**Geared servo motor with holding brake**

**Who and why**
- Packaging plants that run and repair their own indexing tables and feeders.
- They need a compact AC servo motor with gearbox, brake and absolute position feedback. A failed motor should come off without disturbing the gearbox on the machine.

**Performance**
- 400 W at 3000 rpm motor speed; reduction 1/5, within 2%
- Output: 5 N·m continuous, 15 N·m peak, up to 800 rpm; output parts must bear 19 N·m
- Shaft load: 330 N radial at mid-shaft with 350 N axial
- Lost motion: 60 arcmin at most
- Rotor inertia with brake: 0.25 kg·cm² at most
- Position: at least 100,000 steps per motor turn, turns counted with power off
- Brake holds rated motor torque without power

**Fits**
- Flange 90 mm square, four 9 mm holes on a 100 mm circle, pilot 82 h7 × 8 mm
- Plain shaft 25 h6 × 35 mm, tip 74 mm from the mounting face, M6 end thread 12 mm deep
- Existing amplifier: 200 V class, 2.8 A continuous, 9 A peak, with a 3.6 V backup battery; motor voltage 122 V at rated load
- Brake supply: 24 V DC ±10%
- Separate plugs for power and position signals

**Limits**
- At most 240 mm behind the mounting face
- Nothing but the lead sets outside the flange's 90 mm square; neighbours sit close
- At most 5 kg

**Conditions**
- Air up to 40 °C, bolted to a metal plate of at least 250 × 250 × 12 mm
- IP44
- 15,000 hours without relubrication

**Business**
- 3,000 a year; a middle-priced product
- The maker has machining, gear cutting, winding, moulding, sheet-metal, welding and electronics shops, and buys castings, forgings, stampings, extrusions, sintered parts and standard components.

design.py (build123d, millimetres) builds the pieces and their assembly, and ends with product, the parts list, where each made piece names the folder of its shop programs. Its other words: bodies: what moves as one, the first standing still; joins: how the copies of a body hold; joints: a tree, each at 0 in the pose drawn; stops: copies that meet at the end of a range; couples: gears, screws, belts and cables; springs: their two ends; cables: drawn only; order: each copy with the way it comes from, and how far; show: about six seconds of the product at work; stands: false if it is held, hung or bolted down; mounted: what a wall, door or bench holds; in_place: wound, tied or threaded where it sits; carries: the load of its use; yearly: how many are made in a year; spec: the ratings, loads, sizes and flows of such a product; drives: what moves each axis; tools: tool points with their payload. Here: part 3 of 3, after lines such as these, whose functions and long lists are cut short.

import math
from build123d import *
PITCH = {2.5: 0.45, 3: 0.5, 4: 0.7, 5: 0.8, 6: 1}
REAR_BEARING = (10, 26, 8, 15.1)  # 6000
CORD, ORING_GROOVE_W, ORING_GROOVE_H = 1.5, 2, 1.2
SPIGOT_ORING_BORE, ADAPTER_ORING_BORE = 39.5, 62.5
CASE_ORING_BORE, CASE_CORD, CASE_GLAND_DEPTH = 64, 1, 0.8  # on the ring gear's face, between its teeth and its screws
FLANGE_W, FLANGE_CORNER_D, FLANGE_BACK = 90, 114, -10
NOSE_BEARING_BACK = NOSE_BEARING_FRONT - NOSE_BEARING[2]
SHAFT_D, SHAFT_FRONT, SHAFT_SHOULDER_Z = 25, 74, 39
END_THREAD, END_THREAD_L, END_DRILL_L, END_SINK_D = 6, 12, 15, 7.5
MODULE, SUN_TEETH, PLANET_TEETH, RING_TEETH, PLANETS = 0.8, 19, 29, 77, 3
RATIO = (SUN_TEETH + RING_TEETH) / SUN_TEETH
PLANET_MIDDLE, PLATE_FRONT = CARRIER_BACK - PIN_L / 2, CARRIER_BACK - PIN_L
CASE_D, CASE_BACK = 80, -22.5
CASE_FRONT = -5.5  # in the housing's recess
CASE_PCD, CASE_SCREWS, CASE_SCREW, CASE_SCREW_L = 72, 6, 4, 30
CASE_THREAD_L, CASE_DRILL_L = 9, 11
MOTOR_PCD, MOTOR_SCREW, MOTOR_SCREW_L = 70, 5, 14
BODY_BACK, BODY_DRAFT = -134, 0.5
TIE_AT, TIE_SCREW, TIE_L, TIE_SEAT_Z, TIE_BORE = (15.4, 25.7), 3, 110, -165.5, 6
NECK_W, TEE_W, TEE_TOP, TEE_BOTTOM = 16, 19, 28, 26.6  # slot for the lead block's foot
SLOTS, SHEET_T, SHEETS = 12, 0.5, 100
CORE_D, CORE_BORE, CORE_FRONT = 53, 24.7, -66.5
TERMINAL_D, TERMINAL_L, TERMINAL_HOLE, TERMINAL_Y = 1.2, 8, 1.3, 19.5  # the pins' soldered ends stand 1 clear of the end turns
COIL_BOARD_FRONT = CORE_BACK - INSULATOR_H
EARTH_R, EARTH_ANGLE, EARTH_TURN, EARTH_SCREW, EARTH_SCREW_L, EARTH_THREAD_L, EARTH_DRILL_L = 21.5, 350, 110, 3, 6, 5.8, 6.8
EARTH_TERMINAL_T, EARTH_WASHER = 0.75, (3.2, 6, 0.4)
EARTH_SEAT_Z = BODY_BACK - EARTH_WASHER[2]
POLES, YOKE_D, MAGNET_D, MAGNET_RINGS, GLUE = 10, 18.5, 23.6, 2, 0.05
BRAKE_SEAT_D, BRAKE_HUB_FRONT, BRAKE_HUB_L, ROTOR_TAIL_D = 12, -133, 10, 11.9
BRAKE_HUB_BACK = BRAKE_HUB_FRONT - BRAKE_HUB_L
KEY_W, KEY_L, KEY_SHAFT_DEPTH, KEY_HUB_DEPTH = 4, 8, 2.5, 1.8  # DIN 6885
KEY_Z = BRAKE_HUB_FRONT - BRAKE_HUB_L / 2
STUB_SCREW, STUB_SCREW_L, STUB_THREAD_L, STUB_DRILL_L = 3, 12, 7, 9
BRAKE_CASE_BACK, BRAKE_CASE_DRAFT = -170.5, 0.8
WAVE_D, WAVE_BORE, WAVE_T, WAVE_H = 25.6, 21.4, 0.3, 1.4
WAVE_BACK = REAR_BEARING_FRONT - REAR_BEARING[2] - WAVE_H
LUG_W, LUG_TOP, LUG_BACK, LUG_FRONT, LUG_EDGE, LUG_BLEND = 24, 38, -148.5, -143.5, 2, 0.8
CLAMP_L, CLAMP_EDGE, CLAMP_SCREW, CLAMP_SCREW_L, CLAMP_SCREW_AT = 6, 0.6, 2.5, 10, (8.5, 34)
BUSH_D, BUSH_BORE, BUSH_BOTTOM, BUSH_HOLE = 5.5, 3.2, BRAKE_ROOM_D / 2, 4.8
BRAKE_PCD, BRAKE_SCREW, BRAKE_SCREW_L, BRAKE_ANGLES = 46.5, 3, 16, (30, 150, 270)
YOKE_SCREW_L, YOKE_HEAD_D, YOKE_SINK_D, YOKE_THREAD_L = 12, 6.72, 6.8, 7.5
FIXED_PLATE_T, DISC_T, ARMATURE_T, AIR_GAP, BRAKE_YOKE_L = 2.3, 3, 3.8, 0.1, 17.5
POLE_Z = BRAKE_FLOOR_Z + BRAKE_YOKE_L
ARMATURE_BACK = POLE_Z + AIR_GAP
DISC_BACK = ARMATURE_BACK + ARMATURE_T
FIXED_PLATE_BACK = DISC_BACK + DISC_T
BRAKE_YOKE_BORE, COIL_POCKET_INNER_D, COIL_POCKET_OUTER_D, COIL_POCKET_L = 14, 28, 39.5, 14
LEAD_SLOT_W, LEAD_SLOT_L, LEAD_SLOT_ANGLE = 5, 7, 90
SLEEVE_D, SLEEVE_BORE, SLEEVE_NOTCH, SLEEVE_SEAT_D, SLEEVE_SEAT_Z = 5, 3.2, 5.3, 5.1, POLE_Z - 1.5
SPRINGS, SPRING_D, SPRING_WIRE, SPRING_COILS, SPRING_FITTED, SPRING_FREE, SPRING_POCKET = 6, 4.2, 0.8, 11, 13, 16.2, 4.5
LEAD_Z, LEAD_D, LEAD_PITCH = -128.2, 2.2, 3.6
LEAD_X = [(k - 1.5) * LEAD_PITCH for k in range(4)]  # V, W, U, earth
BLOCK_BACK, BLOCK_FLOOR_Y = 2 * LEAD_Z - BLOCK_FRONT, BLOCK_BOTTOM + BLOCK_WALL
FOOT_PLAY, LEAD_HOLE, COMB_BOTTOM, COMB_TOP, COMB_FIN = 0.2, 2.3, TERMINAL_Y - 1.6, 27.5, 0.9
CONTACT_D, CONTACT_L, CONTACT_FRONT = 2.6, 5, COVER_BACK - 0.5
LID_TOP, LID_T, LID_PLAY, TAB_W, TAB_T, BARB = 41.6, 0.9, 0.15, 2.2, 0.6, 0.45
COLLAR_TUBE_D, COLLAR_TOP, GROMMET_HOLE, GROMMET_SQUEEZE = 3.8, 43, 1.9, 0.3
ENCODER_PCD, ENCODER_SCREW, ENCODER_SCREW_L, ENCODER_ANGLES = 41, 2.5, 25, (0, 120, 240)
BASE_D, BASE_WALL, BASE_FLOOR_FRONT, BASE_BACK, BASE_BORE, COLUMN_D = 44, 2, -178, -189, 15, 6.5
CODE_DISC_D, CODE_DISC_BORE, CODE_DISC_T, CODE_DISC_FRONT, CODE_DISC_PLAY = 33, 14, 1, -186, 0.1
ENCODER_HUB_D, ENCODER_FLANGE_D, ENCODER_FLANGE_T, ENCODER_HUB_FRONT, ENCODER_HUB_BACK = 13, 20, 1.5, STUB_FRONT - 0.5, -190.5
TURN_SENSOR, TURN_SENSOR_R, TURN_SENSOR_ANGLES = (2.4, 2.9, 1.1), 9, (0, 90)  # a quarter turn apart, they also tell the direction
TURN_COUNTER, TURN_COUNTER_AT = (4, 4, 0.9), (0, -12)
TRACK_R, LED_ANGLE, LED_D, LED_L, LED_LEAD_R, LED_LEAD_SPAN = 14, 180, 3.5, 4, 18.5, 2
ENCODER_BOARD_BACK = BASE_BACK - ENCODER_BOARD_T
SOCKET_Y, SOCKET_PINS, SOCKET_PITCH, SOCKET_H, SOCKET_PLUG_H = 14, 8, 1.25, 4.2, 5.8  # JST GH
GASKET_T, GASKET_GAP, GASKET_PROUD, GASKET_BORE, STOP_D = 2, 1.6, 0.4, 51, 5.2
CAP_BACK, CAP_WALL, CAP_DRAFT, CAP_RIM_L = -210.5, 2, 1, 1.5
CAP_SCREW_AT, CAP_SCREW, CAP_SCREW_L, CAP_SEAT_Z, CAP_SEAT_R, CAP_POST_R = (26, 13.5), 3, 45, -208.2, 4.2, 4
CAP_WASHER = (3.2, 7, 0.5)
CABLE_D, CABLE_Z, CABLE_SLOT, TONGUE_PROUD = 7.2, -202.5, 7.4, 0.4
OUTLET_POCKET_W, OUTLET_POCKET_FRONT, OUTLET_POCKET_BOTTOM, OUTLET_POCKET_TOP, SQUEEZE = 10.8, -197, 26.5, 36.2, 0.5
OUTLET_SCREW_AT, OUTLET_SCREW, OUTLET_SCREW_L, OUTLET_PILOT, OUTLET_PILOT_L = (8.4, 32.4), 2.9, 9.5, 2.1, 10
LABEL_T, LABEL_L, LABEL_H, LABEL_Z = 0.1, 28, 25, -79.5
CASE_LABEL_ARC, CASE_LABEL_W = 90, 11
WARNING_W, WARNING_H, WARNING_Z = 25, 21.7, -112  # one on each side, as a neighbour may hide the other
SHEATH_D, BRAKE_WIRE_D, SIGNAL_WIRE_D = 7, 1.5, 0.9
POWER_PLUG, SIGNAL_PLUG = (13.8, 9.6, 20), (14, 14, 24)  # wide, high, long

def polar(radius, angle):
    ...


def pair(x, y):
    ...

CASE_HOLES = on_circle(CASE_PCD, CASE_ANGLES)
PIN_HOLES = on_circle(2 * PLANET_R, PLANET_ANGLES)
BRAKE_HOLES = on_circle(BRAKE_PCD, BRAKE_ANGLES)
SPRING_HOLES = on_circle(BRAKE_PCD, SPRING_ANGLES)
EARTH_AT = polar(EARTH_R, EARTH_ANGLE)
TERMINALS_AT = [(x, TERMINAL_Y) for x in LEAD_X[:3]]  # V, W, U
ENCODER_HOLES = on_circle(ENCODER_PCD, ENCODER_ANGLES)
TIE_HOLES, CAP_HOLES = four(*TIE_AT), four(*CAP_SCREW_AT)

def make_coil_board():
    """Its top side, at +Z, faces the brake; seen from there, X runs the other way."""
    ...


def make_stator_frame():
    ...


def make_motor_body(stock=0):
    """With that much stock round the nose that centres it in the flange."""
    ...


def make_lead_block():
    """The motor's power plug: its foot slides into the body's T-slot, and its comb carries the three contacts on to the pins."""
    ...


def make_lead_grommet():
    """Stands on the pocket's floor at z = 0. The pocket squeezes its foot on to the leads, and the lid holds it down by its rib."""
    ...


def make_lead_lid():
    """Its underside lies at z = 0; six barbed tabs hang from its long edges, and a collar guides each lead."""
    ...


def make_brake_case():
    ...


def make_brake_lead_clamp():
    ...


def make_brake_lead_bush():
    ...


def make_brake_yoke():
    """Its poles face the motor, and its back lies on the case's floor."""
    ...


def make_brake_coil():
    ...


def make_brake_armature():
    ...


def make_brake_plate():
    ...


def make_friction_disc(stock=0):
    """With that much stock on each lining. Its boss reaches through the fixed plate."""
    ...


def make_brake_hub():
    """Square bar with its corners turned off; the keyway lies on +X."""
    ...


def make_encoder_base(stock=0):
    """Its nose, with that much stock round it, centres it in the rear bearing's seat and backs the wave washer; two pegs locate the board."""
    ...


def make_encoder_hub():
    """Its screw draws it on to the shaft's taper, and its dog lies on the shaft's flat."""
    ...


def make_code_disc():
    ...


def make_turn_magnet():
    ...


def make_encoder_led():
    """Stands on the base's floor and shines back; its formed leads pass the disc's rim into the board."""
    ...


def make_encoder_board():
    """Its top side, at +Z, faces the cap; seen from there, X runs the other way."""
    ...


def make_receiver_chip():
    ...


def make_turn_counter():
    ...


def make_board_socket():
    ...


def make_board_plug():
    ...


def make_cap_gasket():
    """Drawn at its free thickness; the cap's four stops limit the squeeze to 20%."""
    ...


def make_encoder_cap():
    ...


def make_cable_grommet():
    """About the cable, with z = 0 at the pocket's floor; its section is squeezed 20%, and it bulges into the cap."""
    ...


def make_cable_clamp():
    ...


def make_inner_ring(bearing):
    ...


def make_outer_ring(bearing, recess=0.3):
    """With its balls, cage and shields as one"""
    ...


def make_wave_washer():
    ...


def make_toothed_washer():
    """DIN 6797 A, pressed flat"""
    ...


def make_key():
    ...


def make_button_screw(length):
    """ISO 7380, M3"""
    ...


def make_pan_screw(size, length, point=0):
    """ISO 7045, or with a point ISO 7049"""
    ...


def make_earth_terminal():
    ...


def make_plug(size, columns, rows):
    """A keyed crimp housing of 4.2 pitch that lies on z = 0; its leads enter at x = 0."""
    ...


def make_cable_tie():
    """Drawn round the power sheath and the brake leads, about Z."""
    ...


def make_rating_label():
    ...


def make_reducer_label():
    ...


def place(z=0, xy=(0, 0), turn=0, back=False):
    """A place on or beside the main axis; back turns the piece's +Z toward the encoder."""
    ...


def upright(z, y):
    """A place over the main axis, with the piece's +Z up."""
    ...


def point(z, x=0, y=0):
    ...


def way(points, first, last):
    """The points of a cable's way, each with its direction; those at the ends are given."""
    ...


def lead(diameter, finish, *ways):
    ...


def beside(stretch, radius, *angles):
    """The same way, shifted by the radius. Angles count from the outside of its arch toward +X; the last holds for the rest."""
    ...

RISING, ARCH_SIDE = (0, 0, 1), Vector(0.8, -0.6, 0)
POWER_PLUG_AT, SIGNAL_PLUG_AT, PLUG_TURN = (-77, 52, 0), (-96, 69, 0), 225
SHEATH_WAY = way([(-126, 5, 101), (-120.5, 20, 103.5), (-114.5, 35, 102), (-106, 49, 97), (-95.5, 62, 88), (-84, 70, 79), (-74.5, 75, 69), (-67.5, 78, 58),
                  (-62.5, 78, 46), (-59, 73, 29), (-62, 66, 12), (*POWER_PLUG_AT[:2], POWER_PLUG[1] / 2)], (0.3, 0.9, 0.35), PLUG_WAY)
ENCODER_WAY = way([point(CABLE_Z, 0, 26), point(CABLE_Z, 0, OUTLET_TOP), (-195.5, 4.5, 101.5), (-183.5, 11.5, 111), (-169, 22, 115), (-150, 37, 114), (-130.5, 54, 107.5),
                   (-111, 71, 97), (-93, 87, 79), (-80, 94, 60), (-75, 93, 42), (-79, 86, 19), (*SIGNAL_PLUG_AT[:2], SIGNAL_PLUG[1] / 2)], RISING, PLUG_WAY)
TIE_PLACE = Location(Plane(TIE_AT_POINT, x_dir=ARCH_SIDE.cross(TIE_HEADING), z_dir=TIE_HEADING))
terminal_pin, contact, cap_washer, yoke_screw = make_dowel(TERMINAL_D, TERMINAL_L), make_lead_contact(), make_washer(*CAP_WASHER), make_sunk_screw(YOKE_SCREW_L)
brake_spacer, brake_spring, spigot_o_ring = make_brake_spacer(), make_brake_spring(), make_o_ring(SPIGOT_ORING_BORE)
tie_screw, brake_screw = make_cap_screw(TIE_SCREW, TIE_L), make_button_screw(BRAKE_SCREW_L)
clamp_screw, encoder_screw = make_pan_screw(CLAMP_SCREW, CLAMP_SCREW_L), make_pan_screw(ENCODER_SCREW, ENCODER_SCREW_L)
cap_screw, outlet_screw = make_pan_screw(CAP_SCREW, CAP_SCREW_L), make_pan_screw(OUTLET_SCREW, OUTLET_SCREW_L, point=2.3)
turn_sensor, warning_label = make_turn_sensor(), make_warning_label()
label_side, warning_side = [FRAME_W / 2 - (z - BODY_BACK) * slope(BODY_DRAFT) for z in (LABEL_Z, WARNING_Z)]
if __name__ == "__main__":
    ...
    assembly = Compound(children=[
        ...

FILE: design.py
        place(COIL_BOARD_FRONT, turn=180, back=True) * make_coil_board(),  # Coil board-1
        *[place(COIL_BOARD_FRONT, xy, back=True) * terminal_pin for xy in TERMINALS_AT],  # Terminal pin
        place() * make_stator_frame(),  # Stator frame-1
        place() * make_motor_body(),  # Motor body-1
        place() * make_lead_block(),  # Lead block-1
        *[place(CONTACT_FRONT, xy) * contact for xy in TERMINALS_AT],  # Lead contact
        upright(LEAD_Z, BLOCK_FLOOR_Y) * make_lead_grommet(),  # Lead grommet-1
        upright(LEAD_Z, LID_TOP - LID_T) * make_lead_lid(),  # Lead lid-1
        place(BODY_BACK, EARTH_AT, back=True) * make_toothed_washer(),  # Earth washer-1
        place(EARTH_SEAT_Z, EARTH_AT, EARTH_TURN, back=True) * make_earth_terminal(),  # Earth terminal-1
        place(EARTH_SEAT_Z - EARTH_TERMINAL_T, EARTH_AT, back=True) * make_button_screw(EARTH_SCREW_L),  # Earth screw-1
        *[place(TIE_SEAT_Z, xy, back=True) * tie_screw for xy in TIE_HOLES],  # Tie screw
        place() * make_brake_case(),  # Brake case-1
        place(WAVE_BACK) * make_wave_washer(),  # Wave washer-1
        place(WAVE_BACK + WAVE_H) * make_inner_ring(REAR_BEARING),  # Rear bearing inner-1
        place(WAVE_BACK + WAVE_H) * make_outer_ring(REAR_BEARING),  # Rear bearing outer-1
        place(FIXED_PLATE_BACK) * make_brake_plate(),  # Brake plate-1
        place(DISC_BACK) * make_friction_disc(),  # Friction disc-1
        place(BRAKE_HUB_BACK, turn=90) * make_brake_hub(),  # Brake hub-1
        upright(KEY_Z, BRAKE_SEAT_D / 2 - KEY_SHAFT_DEPTH) * Rot(0, 0, 90) * make_key(),  # Hub key-1
        place(ARMATURE_BACK) * make_brake_armature(),  # Brake armature-1
        *[place(SLEEVE_SEAT_Z, xy) * brake_spacer for xy in BRAKE_HOLES],  # Brake spacer
        *[place(ARMATURE_BACK - SPRING_FITTED, xy) * brake_spring for xy in SPRING_HOLES],  # Brake spring
        place() * make_brake_yoke(),  # Brake yoke-1
        place(POLE_Z - COIL_POCKET_L) * make_brake_coil(),  # Brake coil-1
        *[place(FIXED_PLATE_BACK + FIXED_PLATE_T, xy) * brake_screw for xy in BRAKE_HOLES],  # Brake screw
        *[place(BRAKE_CASE_BACK + (YOKE_SINK_D - YOKE_HEAD_D) / 2, xy, back=True) * yoke_screw for xy in BRAKE_HOLES],  # Yoke screw
        upright(LUG_FRONT, BUSH_BOTTOM) * make_brake_lead_bush(),  # Brake lead bush-1
        place(LUG_FRONT) * make_brake_lead_clamp(),  # Brake lead clamp-1
        *[place(LUG_FRONT + CLAMP_L, xy) * clamp_screw for xy in pair(*CLAMP_SCREW_AT)],  # Clamp screw
        place() * make_encoder_base(),  # Encoder base-1
        place() * make_encoder_led(),  # Encoder LED-1
        place() * make_encoder_hub(),  # Encoder hub-1
        place(CODE_DISC_FRONT) * make_code_disc(),  # Code disc-1
        place(ENCODER_HUB_BACK) * make_turn_magnet(),  # Turn magnet-1
        place(ENCODER_HUB_BACK, back=True) * make_pan_screw(STUB_SCREW, STUB_SCREW_L),  # Hub screw-1
        place(BASE_BACK, turn=180, back=True) * make_encoder_board(),  # Encoder board-1
        place(BASE_BACK, polar(TRACK_R, LED_ANGLE)) * make_receiver_chip(),  # Receiver chip-1
        *[place(BASE_BACK, polar(TURN_SENSOR_R, a), a) * turn_sensor for a in TURN_SENSOR_ANGLES],  # Turn sensor
        place(BASE_BACK, TURN_COUNTER_AT) * make_turn_counter(),  # Turn counter-1
        place(ENCODER_BOARD_BACK, (0, SOCKET_Y)) * make_board_socket(),  # Board socket-1
        place(ENCODER_BOARD_BACK, (0, SOCKET_Y)) * make_board_plug(),  # Board plug-1
        *[place(ENCODER_BOARD_BACK, xy, back=True) * encoder_screw for xy in ENCODER_HOLES],  # Encoder screw
        place(BRAKE_CASE_BACK - GASKET_GAP / 2) * make_cap_gasket(),  # Cap gasket-1
        place() * make_encoder_cap(),  # Encoder cap-1
        *[place(CAP_SEAT_Z, xy, back=True) * cap_washer for xy in CAP_HOLES],  # Cap washer
        *[place(CAP_SEAT_Z - CAP_WASHER[2], xy, back=True) * cap_screw for xy in CAP_HOLES],  # Cap screw
        upright(CABLE_Z, OUTLET_POCKET_BOTTOM) * make_cable_grommet(),  # Cable grommet-1
        place() * make_cable_clamp(),  # Cable clamp-1
        *[place(CAP_BACK, xy, back=True) * outlet_screw for xy in pair(*OUTLET_SCREW_AT)],  # Outlet screw
        Location(point(LABEL_Z, -label_side), (90, BODY_DRAFT, 0)) * make_rating_label(),  # Rating label-1
        *[Location(point(WARNING_Z, -side * warning_side), (0, 0, turn)) * Rot(90, side * BODY_DRAFT, 0) * warning_label for side, turn in ((1, 0), (-1, 180))],  # Warning label
        place(CASE_BACK + 0.8, turn=180 - CASE_LABEL_ARC / 2) * make_reducer_label(),  # Reducer label-1
        TIE_PLACE * make_cable_tie(),  # Cable tie-1
        Location(POWER_PLUG_AT, PLUG_TURN) * make_plug(POWER_PLUG, 3, 2),  # Power plug-1
        Location(SIGNAL_PLUG_AT, PLUG_TURN) * make_plug(SIGNAL_PLUG, 3, 3),  # Signal plug-1
    ])


def copies(name, count, first=1):
    return [f"{name}-{k}" for k in range(first, first + count)]


def made(folder, material, finish, **more):
    return {"folder": folder, "material": material, "finish": finish, **more}


def bought(name, material, finish, grams, **more):
    return {"bought": name, "material": material, "finish": finish, "grams": grams, **more}


def thread(size, holes, start, end):
    return [{"male": False, "d": size, "pitch": PITCH[size], "from": [x, y, start], "to": [x, y, end]} for x, y in holes]


def male_thread(size, length):
    """The thread of a long screw: 2 d + 12 from its tip."""
    return [{"male": True, "d": size, "pitch": PITCH[size], "from": [0, 0, 2 * size + 12 - length], "to": [0, 0, -length]}]


def put(*names, way=1, travel=60):
    """A step along the main axis: from the shaft end (1) or from the encoder end (-1)."""
    return {"put": list(names), "from": [way, 0, 0], "travel": travel}


def put_down(*names, travel=30):
    return {"put": list(names), "from": [0, 0, 1], "travel": travel}


def beside_it(name, way=-1):
    return {"put": [name], "from": [0, way, 0], "travel": 20}


IRON_PAINT, MOTOR_GREY, LEAD_BLACK = "#3c3c48 paint", "#62626e", "#34343f"
ALONG = [1, 0, 0]
LAMINATIONS, LINERS, COILS, MAGNETS = copies("Lamination", SHEETS), copies("Slot liner", SLOTS), copies("Stator coil", SLOTS), copies("Magnet", MAGNET_RINGS)
INSULATORS, TERMINAL_PINS, CONTACTS = copies("End insulator", 2 * SLOTS), copies("Terminal pin", 3), copies("Lead contact", 3)
PLANET_BODIES = [f"planet {k + 1}" for k in range(PLANETS)]
MOTOR_TORQUE, MOTOR_PEAK, MOTOR_TOP_RPM, GEAR_EFFICIENCY = 1.3, 3.8, 4500, 0.9
SHAFT_LOAD, SHAFT_THRUST = 330, 350  # N, the first at the middle of the shaft end

product = {
    "name": "400 W AC servo motor with brake and 1/5 planetary reducer",
    "yearly": 3000,
    "pieces": {
        "Output housing": made("output_housing", "cast iron", IRON_PAINT, threads=thread(CASE_SCREW, CASE_HOLES, CASE_FRONT, CASE_FRONT + CASE_THREAD_L)),
        "Output shaft": made("output_shaft", "alloy steel 42CrMo4", "ground steel", threads=thread(END_THREAD, [(0, 0)], SHAFT_FRONT, SHAFT_FRONT - END_THREAD_L)),
        "Bearing spacer": made("bearing_spacer", "steel C45", "steel"),
        "Ring gear": made("ring_gear", "alloy steel 42CrMo4", IRON_PAINT, inside="steel"),
        "Planet gear": made("planet_gear", "case-hardening steel 16MnCr5", "steel"),
        "Planet pin": made("planet_pin", "bearing steel 100Cr6", "ground steel"),
        "Carrier plate": made("carrier_plate", "structural steel S355", "steel"),
        "Sun gear": made("sun_gear", "case-hardening steel 16MnCr5", "steel"),
        "Adapter": made("adapter", "cast iron", IRON_PAINT),
        "Motor flange": made("motor_flange", "aluminium A380", "aluminium"),
        "Lamination": made("lamination", "electrical steel M400-50A", "steel"),
        "End insulator": made("end_insulator", "PPS-GF40", "black plastic"),  # for the class F winding
        "Coil board": made("coil_board", "FR4", "green"),
        "Stator frame": made("stator_frame", "aluminium 6061-T6", "aluminium"),
        "Motor body": made("motor_body", "bakelite", MOTOR_GREY + " plastic"),
        "Lead block": made("lead_block", "PBT-GF30 V0", "#44465a plastic"),
        "Lead grommet": made("lead_grommet", "rubber EPDM", "black rubber"),
        "Lead lid": made("lead_lid", "PA6 V0", LEAD_BLACK + " plastic"),
        "Rotor shaft": made("rotor_shaft", "alloy steel 42CrMo4", "ground steel"),
        "Rotor sleeve": made("rotor_sleeve", "stainless steel 304", "stainless steel"),
        "End ring": made("end_ring", "aluminium 6061-T6", "aluminium"),
        "Brake case": made("brake_case", "aluminium A380", MOTOR_GREY + " paint"),
        "Brake lead clamp": made("brake_lead_clamp", "PBT-GF30 V0", LEAD_BLACK + " plastic"),
        "Brake lead bush": made("brake_lead_bush", "rubber EPDM", "black rubber"),
        "Brake yoke": made("brake_yoke", "mild steel S235", "zinc steel"),
        "Brake armature": made("brake_armature", "mild steel S235", "nickel"),
        "Brake plate": made("brake_plate", "mild steel S235", "nickel"),
        "Friction disc": made("friction_disc", "bakelite", "#5a4030 plastic"),  # resin-bonded lining compound with a friction of 0.4
        "Brake hub": made("brake_hub", "steel C45", "steel"),
        "Brake spacer": made("brake_spacer", "free-cutting steel 11SMnPb30", "steel"),
        "Brake spring": made("brake_spring", "spring steel", "steel"),
        "Encoder base": made("encoder_base", "PPS-GF40", "black plastic"),
        "Encoder hub": made("encoder_hub", "aluminium 6061-T6", "aluminium"),
        "Encoder board": made("encoder_board", "FR4", "green"),
        "Cap gasket": made("cap_gasket", "rubber EPDM", "black rubber"),
        "Encoder cap": made("encoder_cap", "PBT-GF30 V0", MOTOR_GREY + " plastic"),
        "Cable grommet": made("cable_grommet", "rubber NBR", "black rubber"),
        "Cable clamp": made("cable_clamp", "PBT-GF30 V0", MOTOR_GREY + " plastic"),
        "Nose bearing inner": bought("ball bearing 6206-2RS C3, 30 x 62 x 16", "bearing steel 100Cr6", "bright steel", 52),
        "Nose bearing outer": bought("ball bearing 6206-2RS C3, 30 x 62 x 16", "bearing steel 100Cr6", "bright steel", 142),
        "Nose bearing seal": bought("ball bearing 6206-2RS C3, 30 x 62 x 16", "rubber NBR", "black rubber", 3),
        "Carrier bearing inner": bought("ball bearing 6006 C3, 30 x 55 x 13", "bearing steel 100Cr6", "bright steel", 36),
        "Carrier bearing outer": bought("ball bearing 6006 C3, 30 x 55 x 13", "bearing steel 100Cr6", "bright steel", 80),
        "Front bearing inner": {"bought": "BEARING 6002", "grams": 9},  # both rotor bearings are shielded, with C3 clearance and polyurea grease for 150 C
        "Front bearing outer": {"bought": "BEARING 6002", "grams": 21},
        "Rear bearing inner": {"bought": "BEARING 6000", "grams": 5},
        "Rear bearing outer": {"bought": "BEARING 6000", "grams": 14},
        "Nose circlip": bought("bore circlip DIN 472 62 x 2, groove 65 x 2.15", "spring steel", "blackened spring steel", 12, flexible=True),
        "Output circlip": bought("shaft circlip DIN 471 30 x 1.5, groove 28.6 x 1.6", "spring steel", "blackened spring steel", 3.2, flexible=True),
        "Flange circlip": bought("bore circlip DIN 472 32 x 1.2, groove 33.7 x 1.3", "spring steel", "blackened spring steel", 2.3, flexible=True),
        "Rotor circlip": bought("shaft circlip DIN 471 15 x 1, groove 14.3 x 1.1", "spring steel", "blackened spring steel", 0.7, flexible=True),
        "Case dowel": bought("slotted spring pin ISO 8752 4 x 30, heavy duty, 11.24 kN", "spring steel", "oiled spring steel", 1.8),
        "Needle cup": bought("drawn cup needle bearing HK0810, 8 x 12 x 10", "case-hardened sheet steel", "bright steel", 1.65),
        "Needle cage": bought("drawn cup needle bearing HK0810, 8 x 12 x 10", "bearing steel 100Cr6 needles in a steel cage", "bright steel", 1.35),
        "Thrust washer": bought("hardened shim ring 8 x 14 x 0.5, DIN 988", "hardened steel", "steel", 0.4),
        "Hub key": bought("parallel key DIN6885 A 4 x 4 x 8, steel C45", "steel C45", "bright steel", 0.9),
        "Wave washer": bought("wave spring washer for bearing 6000, 25.6 x 21.4 x 0.3, free 2.4, 40 N at 1.4", "spring steel", "bright steel", 0.36, flexible=True),
        "Input seal": bought("rotary shaft seal 14 x 35 x 7, type A, fkm", "rubber FKM", "black rubber", 9),
        "Case O-ring": {"bought": f"ORING {CASE_ORING_BORE}x{CASE_CORD}", "material": "rubber NBR"},
        "Adapter O-ring": {"bought": f"ORING {ADAPTER_ORING_BORE}x{CORD}", "material": "rubber NBR"},
        "Flange O-ring": {"bought": f"ORING {SPIGOT_ORING_BORE}x{CORD}", "material": "rubber FKM"},
        "Case screw": {"bought": f"ISO4762 M{CASE_SCREW}x{CASE_SCREW_L}", "finish": IRON_PAINT},
        "Motor screw": {"bought": f"ISO4762 M{MOTOR_SCREW}x{MOTOR_SCREW_L}", "finish": "zinc steel"},
        "Tie screw": bought(f"long socket head screw M{TIE_SCREW} x {TIE_L}, class 10.9", "steel", "blackened steel", 6.6, threads=male_thread(TIE_SCREW, TIE_L)),
        "Brake screw": {"bought": f"ISO7380 M{BRAKE_SCREW}x{BRAKE_SCREW_L}"},
        "Yoke screw": {"bought": f"ISO10642 M{BRAKE_SCREW}x{YOKE_SCREW_L}"},
        "Earth screw": {"bought": f"ISO7380 M{EARTH_SCREW}x{EARTH_SCREW_L}"},
        "Earth washer": bought("toothed lock washer DIN 6797 A 3.2", "spring steel", "zinc steel", 0.05),
        "Clamp screw": {"bought": f"ISO7045 M{CLAMP_SCREW}x{CLAMP_SCREW_L}", "finish": "zinc steel"},
        "Hub screw": {"bought": f"ISO7045 M{STUB_SCREW}x{STUB_SCREW_L}"},
        "Encoder screw": {"bought": f"ISO7045 M{ENCODER_SCREW}x{ENCODER_SCREW_L}"},
        "Cap screw": bought(f"long pan head screw M{CAP_SCREW} x {CAP_SCREW_L}, cross recess, DIN 7985", "steel", "zinc steel", 2.7, threads=male_thread(CAP_SCREW, CAP_SCREW_L)),
        "Cap washer": {"bought": f"NYLON M{CAP_SCREW}", "finish": "black plastic"},
        "Outlet screw": {"bought": f"TAPPING {OUTLET_SCREW}x{OUTLET_SCREW_L}", "finish": "zinc steel"},
        "Magnet": bought(f"radially oriented ring magnet 23.6 x 18.5 x 25, N42SH, {POLES} poles", "neodymium magnet", "nickel", 31.7),

        "Stator coil": bought("enamelled copper wire 0.6, class F, 62 turns, 2.8 A", "copper", "copper", 19.8),
        "Slot liner": bought("aramid insulating paper 0.18, creased", "aramid paper", "#e8dcc0 plastic", 0.4, flexible=True),
        "Terminal pin": bought("solder pin 1.2 x 8, tinned brass, 10 A", "brass", "tin", 0.08),
        "Lead contact": bought("crimp flag socket for a 1.2 pin, 0.5-1 mm2, 10 A", "phosphor bronze, tinned", "tin", 0.25),
        "Brake coil": bought("potted brake coil 24 V DC 8 W", "copper", "copper", 45),
        "Earth terminal": bought("bare crimp ring terminal M3, 0.5-1.5 mm2", "copper, tinned", "tin", 0.4),
        "Code disc": bought("glass code disc 33 x 14 x 1, absolute 17 bit", "glass", "clear", 1.8),
        "Turn magnet": bought("ring magnet 12 x 8 x 3, magnetised across, neodymium N35SH", "neodymium magnet", "nickel", 1.4),
        "Encoder LED": bought("collimated infrared LED 850 nm 20 mA, formed leads, rated to 125 C", "epoxy", "clear", 0.2),
        "Receiver chip": bought("optical encoder receiver chip, QFN 5 x 5, 5 V", "epoxy", "black plastic", 0.1),
        "Turn sensor": bought("micropower magnetic latch, in-plane, switches below 5 mT, SOT-23, rated to 125 C", "epoxy", "black plastic", 0.01),
        "Turn counter": bought("low-power microcontroller, QFN 4 x 4, runs on 3.6 V, rated to 125 C", "epoxy", "black plastic", 0.04),
        "Board socket": bought("JST GH board socket, 8 way", "PA6", "white plastic", 0.3),
        "Board plug": bought("JST GH crimp plug, 8 way", "PBT-GF30", "white plastic", 0.2),
        "Power plug": bought("keyed crimp plug, 6 way, 4.2 pitch, 600 V 9 A", "PA6", "white plastic", 4),
        "Signal plug": bought("keyed crimp plug, 9 way, 4.2 pitch", "PA6", "white plastic", 6),
        "Cable tie": bought("cable tie 2.5 x 100, nylon, 80 N", "pa66", LEAD_BLACK + " plastic", 0.3, flexible=True),
        "Rating label": bought("self-adhesive polyester label 28 x 25", "PET", "white plastic", 0.1),
        "Reducer label": bought("self-adhesive polyester label 63 x 11", "PET", "white plastic", 0.1),
        "Warning label": bought("self-adhesive polyester hot-surface sign ISO 7010 W017, 25 wide, for 150 C", "PET", "#f5c400 plastic", 0.04),
    },
    "bodies": {
        "frame": [],
        "output": ["Output shaft-1", "Nose bearing inner-1", "Carrier bearing inner-1", "Bearing spacer-1", "Output circlip-1", "Carrier plate-1",
                   *copies("Planet pin", PLANETS), *copies("Needle cage", PLANETS), *copies("Thrust washer", 2 * PLANETS)],  # cages and washers turn freely on the pins
        **{name: [f"Planet gear-{k}", f"Needle cup-{k}"] for k, name in enumerate(PLANET_BODIES, 1)},
        # the friction disc also slides along its square hub, and floats clear of both plates when the brake is freed
        "rotor": ["Rotor shaft-1", "Sun gear-1", "Front bearing inner-1", "Rear bearing inner-1", "Rotor circlip-1", *MAGNETS, "Rotor sleeve-1",
                  *copies("End ring", 2), "Brake hub-1", "Hub key-1", "Friction disc-1", "Encoder hub-1", "Code disc-1", "Turn magnet-1", "Hub screw-1"],
        "armature": ["Brake armature-1"],
    },
    "joins": [
        *[[ring + "-1", seat + "-1", "press"] for ring, seat in (
            ("Nose bearing inner", "Output shaft"), ("Carrier bearing inner", "Output shaft"), ("Nose bearing outer", "Output housing"),
            ("Front bearing inner", "Rotor shaft"), ("Front bearing outer", "Motor flange"),
            ("Rear bearing inner", "Rotor shaft"), ("Input seal", "Motor flange"), ("Case dowel", "Output housing"), ("Sun gear", "Rotor shaft"),
            ("Brake hub", "Rotor shaft"), ("Lead grommet", "Lead block"))],
        ["Board plug-1", "Board socket-1", "press"],  # the plug also has a latch
        *[[contact, pin, "press"] for contact, pin in zip(CONTACTS, TERMINAL_PINS)], ["Lead lid-1", "Lead block-1", "snap"],
        ["Lead block-1", "Motor body-1", "glue"],  # its foot holds it; it is bedded in silicone, which seals the slot
        *[[pin, holder, "press"] for pin in copies("Planet pin", PLANETS) for holder in ("Output shaft-1", "Carrier plate-1")],
        *[[f"Needle cup-{k}", f"Planet gear-{k}", "press"] for k in range(1, PLANETS + 1)],
        *[[ring, "Rotor shaft-1", "press"] for ring in copies("End ring", 2)],
        *[[magnet, other, "glue"] for magnet in MAGNETS for other in ("Rotor shaft-1", "Rotor sleeve-1")],
        *[[a, b, "glue"] for a, b in zip(LAMINATIONS, LAMINATIONS[1:])],  # bonding varnish
        *[[sheet, "Stator frame-1", "press"] for sheet in LAMINATIONS],  # shrunk on
        *[[part, "Coil board-1", "solder"] for part in (*COILS, *TERMINAL_PINS)],
        *[["Motor body-1", insert, "overmould"] for insert in ("Stator frame-1", *LAMINATIONS, *LINERS, *INSULATORS, *COILS, "Coil board-1", *TERMINAL_PINS)],
        ["Brake coil-1", "Brake yoke-1", "glue"], ["Encoder LED-1", "Encoder base-1", "glue"], ["Code disc-1", "Encoder hub-1", "glue"], ["Turn magnet-1", "Encoder hub-1", "glue"],
        *[[part, "Encoder board-1", "solder"] for part in ("Encoder LED-1", "Receiver chip-1", *copies("Turn sensor", 2), "Turn counter-1", "Board socket-1")],
        *[[label, "Motor body-1", "glue"] for label in ("Rating label-1", *copies("Warning label", 2))], ["Reducer label-1", "Ring gear-1", "glue"],
    ],
    "joints": [
        {"name": "output", "type": "hinge", "on": "frame", "moves": "output", "at": point(NOSE_BEARING_BACK), "axis": ALONG},
        {"name": "rotor", "type": "hinge", "on": "frame", "moves": "rotor", "at": point(CORE_FRONT), "axis": ALONG},
        *[{"name": name, "type": "hinge", "on": "output", "moves": name, "at": point(PLANET_MIDDLE, *xy), "axis": ALONG} for name, xy in zip(PLANET_BODIES, PIN_HOLES)],
        {"name": "brake", "type": "slide", "on": "frame", "moves": "armature", "at": point(ARMATURE_BACK), "axis": [-1, 0, 0], "range": [0, AIR_GAP]},
    ],
    "stops": [
        {"joint": "brake", "at": 0, "between": ["Brake armature-1", "Friction disc-1"]},
        {"joint": "brake", "at": AIR_GAP, "between": ["Brake armature-1", "Brake yoke-1"]},
    ],
    "couples": [
        *[{"follows": name, "drive": "output", "ratio": -RING_TEETH / PLANET_TEETH, "between": [f"Planet gear-{k}", "Ring gear-1"]} for k, name in enumerate(PLANET_BODIES, 1)],
        {"follows": "rotor", "drive": "output", "ratio": RATIO, "between": ["Sun gear-1", "Planet gear-1"]},
    ],
    "springs": [{"copy": f"Brake spring-{k}", "from": ["frame", point(ARMATURE_BACK - SPRING_FITTED, *xy)], "to": ["armature", point(ARMATURE_BACK, *xy)]}
                for k, xy in enumerate(SPRING_HOLES, 1)],
    "drives": [
        {"joint": "output", "by": ["Stator coil-1", "Magnet-1"], "rated": round(MOTOR_TORQUE * RATIO * GEAR_EFFICIENCY, 1),
         "peak": round(MOTOR_PEAK * RATIO * GEAR_EFFICIENCY, 1), "speed": round(6 * MOTOR_TOP_RPM / RATIO), "brake": True},
    ],
    "tools": [{"on": "Output shaft-1", "at": point((SHAFT_SHOULDER_Z + SHAFT_FRONT) / 2), "payload_kg": round(SHAFT_LOAD / 9.81)}],
    # Rails, all from the amplifier's cabinet, which is left out:
    #   motor, 122 V three-phase, 2.8 A (9 A peak): power plug -> white V, black W, red U, 0.75 mm2 -> lead contacts -> terminal pins -> coil board -> 12 coils in star
    #   earth: power plug -> green lead -> its own screw on the stator frame, which grips the core and bears on flange and brake case -> reducer
    #   brake, 24 V DC, 0.33 A, through the amplifier's brake relay and the emergency stop: power plug -> two dark leads -> brake coil
    #   encoder, 5 V 0.1 A and battery 3.6 V: signal plug -> shielded cable with request and data pairs -> board plug -> encoder board, LED; with the power off the battery feeds turn sensors and counter
    #   shield: board plug -> a plated hole of the encoder board -> its screw -> brake case
    # The cabinet holds the breaker, the brake rail's fuse and surge absorber, and the amplifier's overload trip; the motor has none of its own.
    # The emergency stop opens the amplifier's main contactor and the brake rail; the springs then hold the rotor.
    "cables": [
        lead(CABLE_D, "#4c4c5c rubber", ENCODER_WAY),
        *[lead(SIGNAL_WIRE_D, "grey plastic", way([point(ENCODER_BOARD_BACK - SOCKET_PLUG_H, pin * SOCKET_PITCH, SOCKET_Y), point(CABLE_Z + 0.8 * (k % 2), pin * 0.65, 26)], (-1, 0, 0), RISING))
          for k in range(SOCKET_PINS) for pin in [k - (SOCKET_PINS - 1) / 2]],
        lead(SHEATH_D, "#33333c rubber", SHEATH_WAY),
        *[lead(LEAD_D, colour, way([point(LEAD_Z, x, (TERMINAL_Y + COMB_TOP) / 2), point(LEAD_Z, x, COLLAR_TOP)], RISING, RISING), beside(SHEATH_WAY, 1.6, angle))
          for x, colour, angle in zip(LEAD_X, ("white plastic", "black plastic", "red plastic"), (45, -45, 135))],
        lead(LEAD_D, "green plastic", way([point(EARTH_SEAT_Z - 1.65, *tuple(Vector(EARTH_AT) + Vector(polar(9, EARTH_TURN)))[:2]), point(-135.6, 13.5, 11.5), point(-131.5, 7.5, 16.5),
                                           point(LEAD_Z, LEAD_X[3], 24), point(LEAD_Z, LEAD_X[3], TEE_BOTTOM), point(LEAD_Z, LEAD_X[3], COLLAR_TOP)], (0, *polar(1, EARTH_TURN)), RISING),
             beside(SHEATH_WAY, 1.6, -135)),
        *[lead(BRAKE_WIRE_D, "#4a4e66 plastic", way([point(POLE_Z - LEAD_SLOT_L + 2, x, COIL_POCKET_OUTER_D / 2), point(POLE_Z, x, BRAKE_PCD / 2), point(LUG_FRONT, x, BUSH_BOTTOM + 1),
                                                     point(LUG_FRONT, x, LUG_TOP), (-138, 7 + x, 92)], (0.7, 0, 0.7), (0.55, 0.7, 0.45)),
               beside(SHEATH_WAY[1:], (SHEATH_D + BRAKE_WIRE_D) / 2, *[a - 14 * x for a in (-110, -55, 0, 35, 50)])) for x in (-0.8, 0.8)],
    ],
    # Screws that go into metal, all but those of earth and shield, get thread locker, and the face between body and brake case gets liquid gasket; neither is drawn
    "order": [
        {"group": "carrier", "steps": [
            {"put": ["Output shaft-1"]}, put(*copies("Planet pin", PLANETS), way=-1), put(*copies("Thrust washer", PLANETS), way=-1),
            *[step for k in range(1, PLANETS + 1) for step in (
                {"group": f"planet {k}", "steps": [{"put": [f"Planet gear-{k}"]}, put(f"Needle cup-{k}", f"Needle cage-{k}", travel=20)]}, put(f"@planet {k}", way=-1))],
            put(*copies("Thrust washer", PLANETS, PLANETS + 1), way=-1), put("Carrier plate-1", way=-1),
            put("Carrier bearing inner-1", "Carrier bearing outer-1", travel=90), put("Bearing spacer-1", travel=90)]},
        {"group": "adapter", "steps": [{"put": ["Adapter-1"]}, put("Adapter O-ring-1")]},
        {"group": "coil board", "steps": [{"put": ["Coil board-1"]}, put(*TERMINAL_PINS, way=-1, travel=15)]},
        {"group": "lead block", "steps": [  # the contacts are crimped on first, and their leads are drawn up through block, grommet and lid
            {"put": ["Lead block-1"]}, {"put": CONTACTS, "from": [0, 0, -1], "travel": 15}, put_down("Lead grommet-1"), put_down("Lead lid-1")]},
        {"group": "stator", "steps": [  # one hinge is nipped; the stack is lined and wound opened out, then closed on a mandrel. It is drawn closed
            {"put": LAMINATIONS[:1]}, *[put(sheet, travel=10) for sheet in LAMINATIONS[1:]], put(*LINERS),
            put(*INSULATORS[:SLOTS]), put(*INSULATORS[SLOTS:], way=-1), *[{"put": [coil], "in_place": "wound"} for coil in COILS], put("@coil board", way=-1),
            put("Stator frame-1", way=-1, travel=90), put("Motor body-1", travel=90), put("Flange O-ring-2"),
            put("@lead block", way=-1), put("Earth washer-1", way=-1), put("Earth terminal-1", way=-1), put("Earth screw-1", way=-1)]},
        {"group": "rotor", "steps": [  # balanced by drilling the end rings, then magnetised with its poles set from the shaft's flat
            {"put": ["Rotor shaft-1"]}, put("End ring-1"), *[put(ring, way=-1, travel=130) for ring in reversed(MAGNETS)], put("Rotor sleeve-1", way=-1, travel=130),
            put("End ring-2", way=-1, travel=80), put_down("Hub key-1"), put("Brake hub-1", way=-1)]},
        {"group": "brake unit", "steps": [  # stacked on the bench, poles up; a mandrel centres the disc while the screws close the springs
            {"put": ["Brake yoke-1"]}, put("Brake coil-1"), put(*copies("Brake spring", SPRINGS)), put(*copies("Brake spacer", 3)),
            put("Brake armature-1"), put("Friction disc-1"), put("Brake plate-1"), put(*copies("Brake screw", 3))]},
        {"group": "brake", "steps": [
            {"put": ["Brake case-1"]}, put("@brake unit"), put(*copies("Yoke screw", 3), way=-1),
            put_down("Brake lead bush-1"), put("Brake lead clamp-1"), put(*copies("Clamp screw", 2))]},
        {"group": "code wheel", "steps": [  # on a taper spindle, the disc's tracks are centred to 0.003 before its glue is cured
            {"put": ["Encoder hub-1"]}, put("Code disc-1", way=-1), put("Turn magnet-1", way=-1)]},
        {"group": "encoder board", "steps": [{"put": ["Encoder board-1"]}, put("Receiver chip-1"), put(*copies("Turn sensor", 2), "Turn counter-1"), put("Board socket-1", way=-1)]},
        {"group": "motor", "steps": [
            {"put": ["Motor flange-1"]}, put("Flange O-ring-1"), put("Front bearing inner-1", "Front bearing outer-1"), put("Flange circlip-1"),
            put("@rotor", way=-1), put("Rotor circlip-1"), put("Input seal-1"), put("Sun gear-1"), put("@stator", way=-1, travel=140),
            put("@brake", way=-1, travel=70), put(*copies("Tie screw", 4), way=-1, travel=130),  # it slides on freely, and the shaft is turned until its square drops into the disc
            put("Rear bearing inner-1", "Rear bearing outer-1", way=-1), put("Wave washer-1", way=-1),
            put("Encoder base-1", way=-1), put("Encoder LED-1", way=-1), put("@code wheel", way=-1), put("Hub screw-1", way=-1),
            put("@encoder board", way=-1), put(*copies("Encoder screw", 3), way=-1), put("Board plug-1", way=-1),  # run against a master, the encoder stores its pole offset and run-out
            put("Cap gasket-1", way=-1), put("Encoder cap-1", way=-1), put(*copies("Cap washer", 4), way=-1), put(*copies("Cap screw", 4), way=-1),
            put("Cable grommet-1", way=-1), put("Cable clamp-1", way=-1), put(*copies("Outlet screw", 2), way=-1), beside_it("Rating label-1"),
            beside_it("Warning label-1"), beside_it("Warning label-2", way=1)]},
        {"put": ["Output housing-1"]},
        put("Nose bearing inner-1", "Nose bearing outer-1", *copies("Nose bearing seal", 2)), put("Nose circlip-1"),
        put("@carrier", way=-1, travel=100),  # a sleeve backs the nose bearing's inner ring; the carrier bearing slides into its seat
        put("Output circlip-1"), put("Case O-ring-1", way=-1), put("Ring gear-1", way=-1),
        put("@adapter", way=-1), put("Case dowel-1", way=-1),  # 25 g of lithium grease go in first, which aren't drawn
        put(*copies("Case screw", CASE_SCREWS), way=-1), put("@motor", way=-1), put(*copies("Motor screw", 4), way=-1, travel=30), beside_it("Reducer label-1"),
        put_down("Power plug-1"), put_down("Signal plug-1"), {"put": ["Cable tie-1"], "in_place": "tied"},
    ],
    "show": [
        {"move": {"brake": AIR_GAP}, "seconds": 0.4},
        {"move": {"output": 720}, "seconds": 2.4},
        {"move": {"output": 540}, "seconds": 1},
        {"move": {"output": 0}, "seconds": 1.8},
        {"move": {"brake": 0}, "seconds": 0.4},
    ],
    "carries": [{"on": ["Output shaft-1"], "newtons": SHAFT_LOAD}],
    "stands": False,
    "mounted": ["Output housing-1"],
    "spec": {
        "size": [284, None, FLANGE_W], "grams": 4400, "volts": 122, "watts": 400, "ip": 44,
        "mates": [["Output housing-1", "PCD 100"], ["Output shaft-1", "M6"]],
        "loads": [{"on": "Output shaft-1", "newtons": SHAFT_LOAD, "way": [0, 0, -1], "at": point((SHAFT_SHOULDER_Z + SHAFT_FRONT) / 2)},
                  {"on": "Output shaft-1", "newtons": SHAFT_THRUST, "way": [-1, 0, 0], "at": point(SHAFT_FRONT)}, {"joint": "output", "newton_metres": 19}],
    },
}
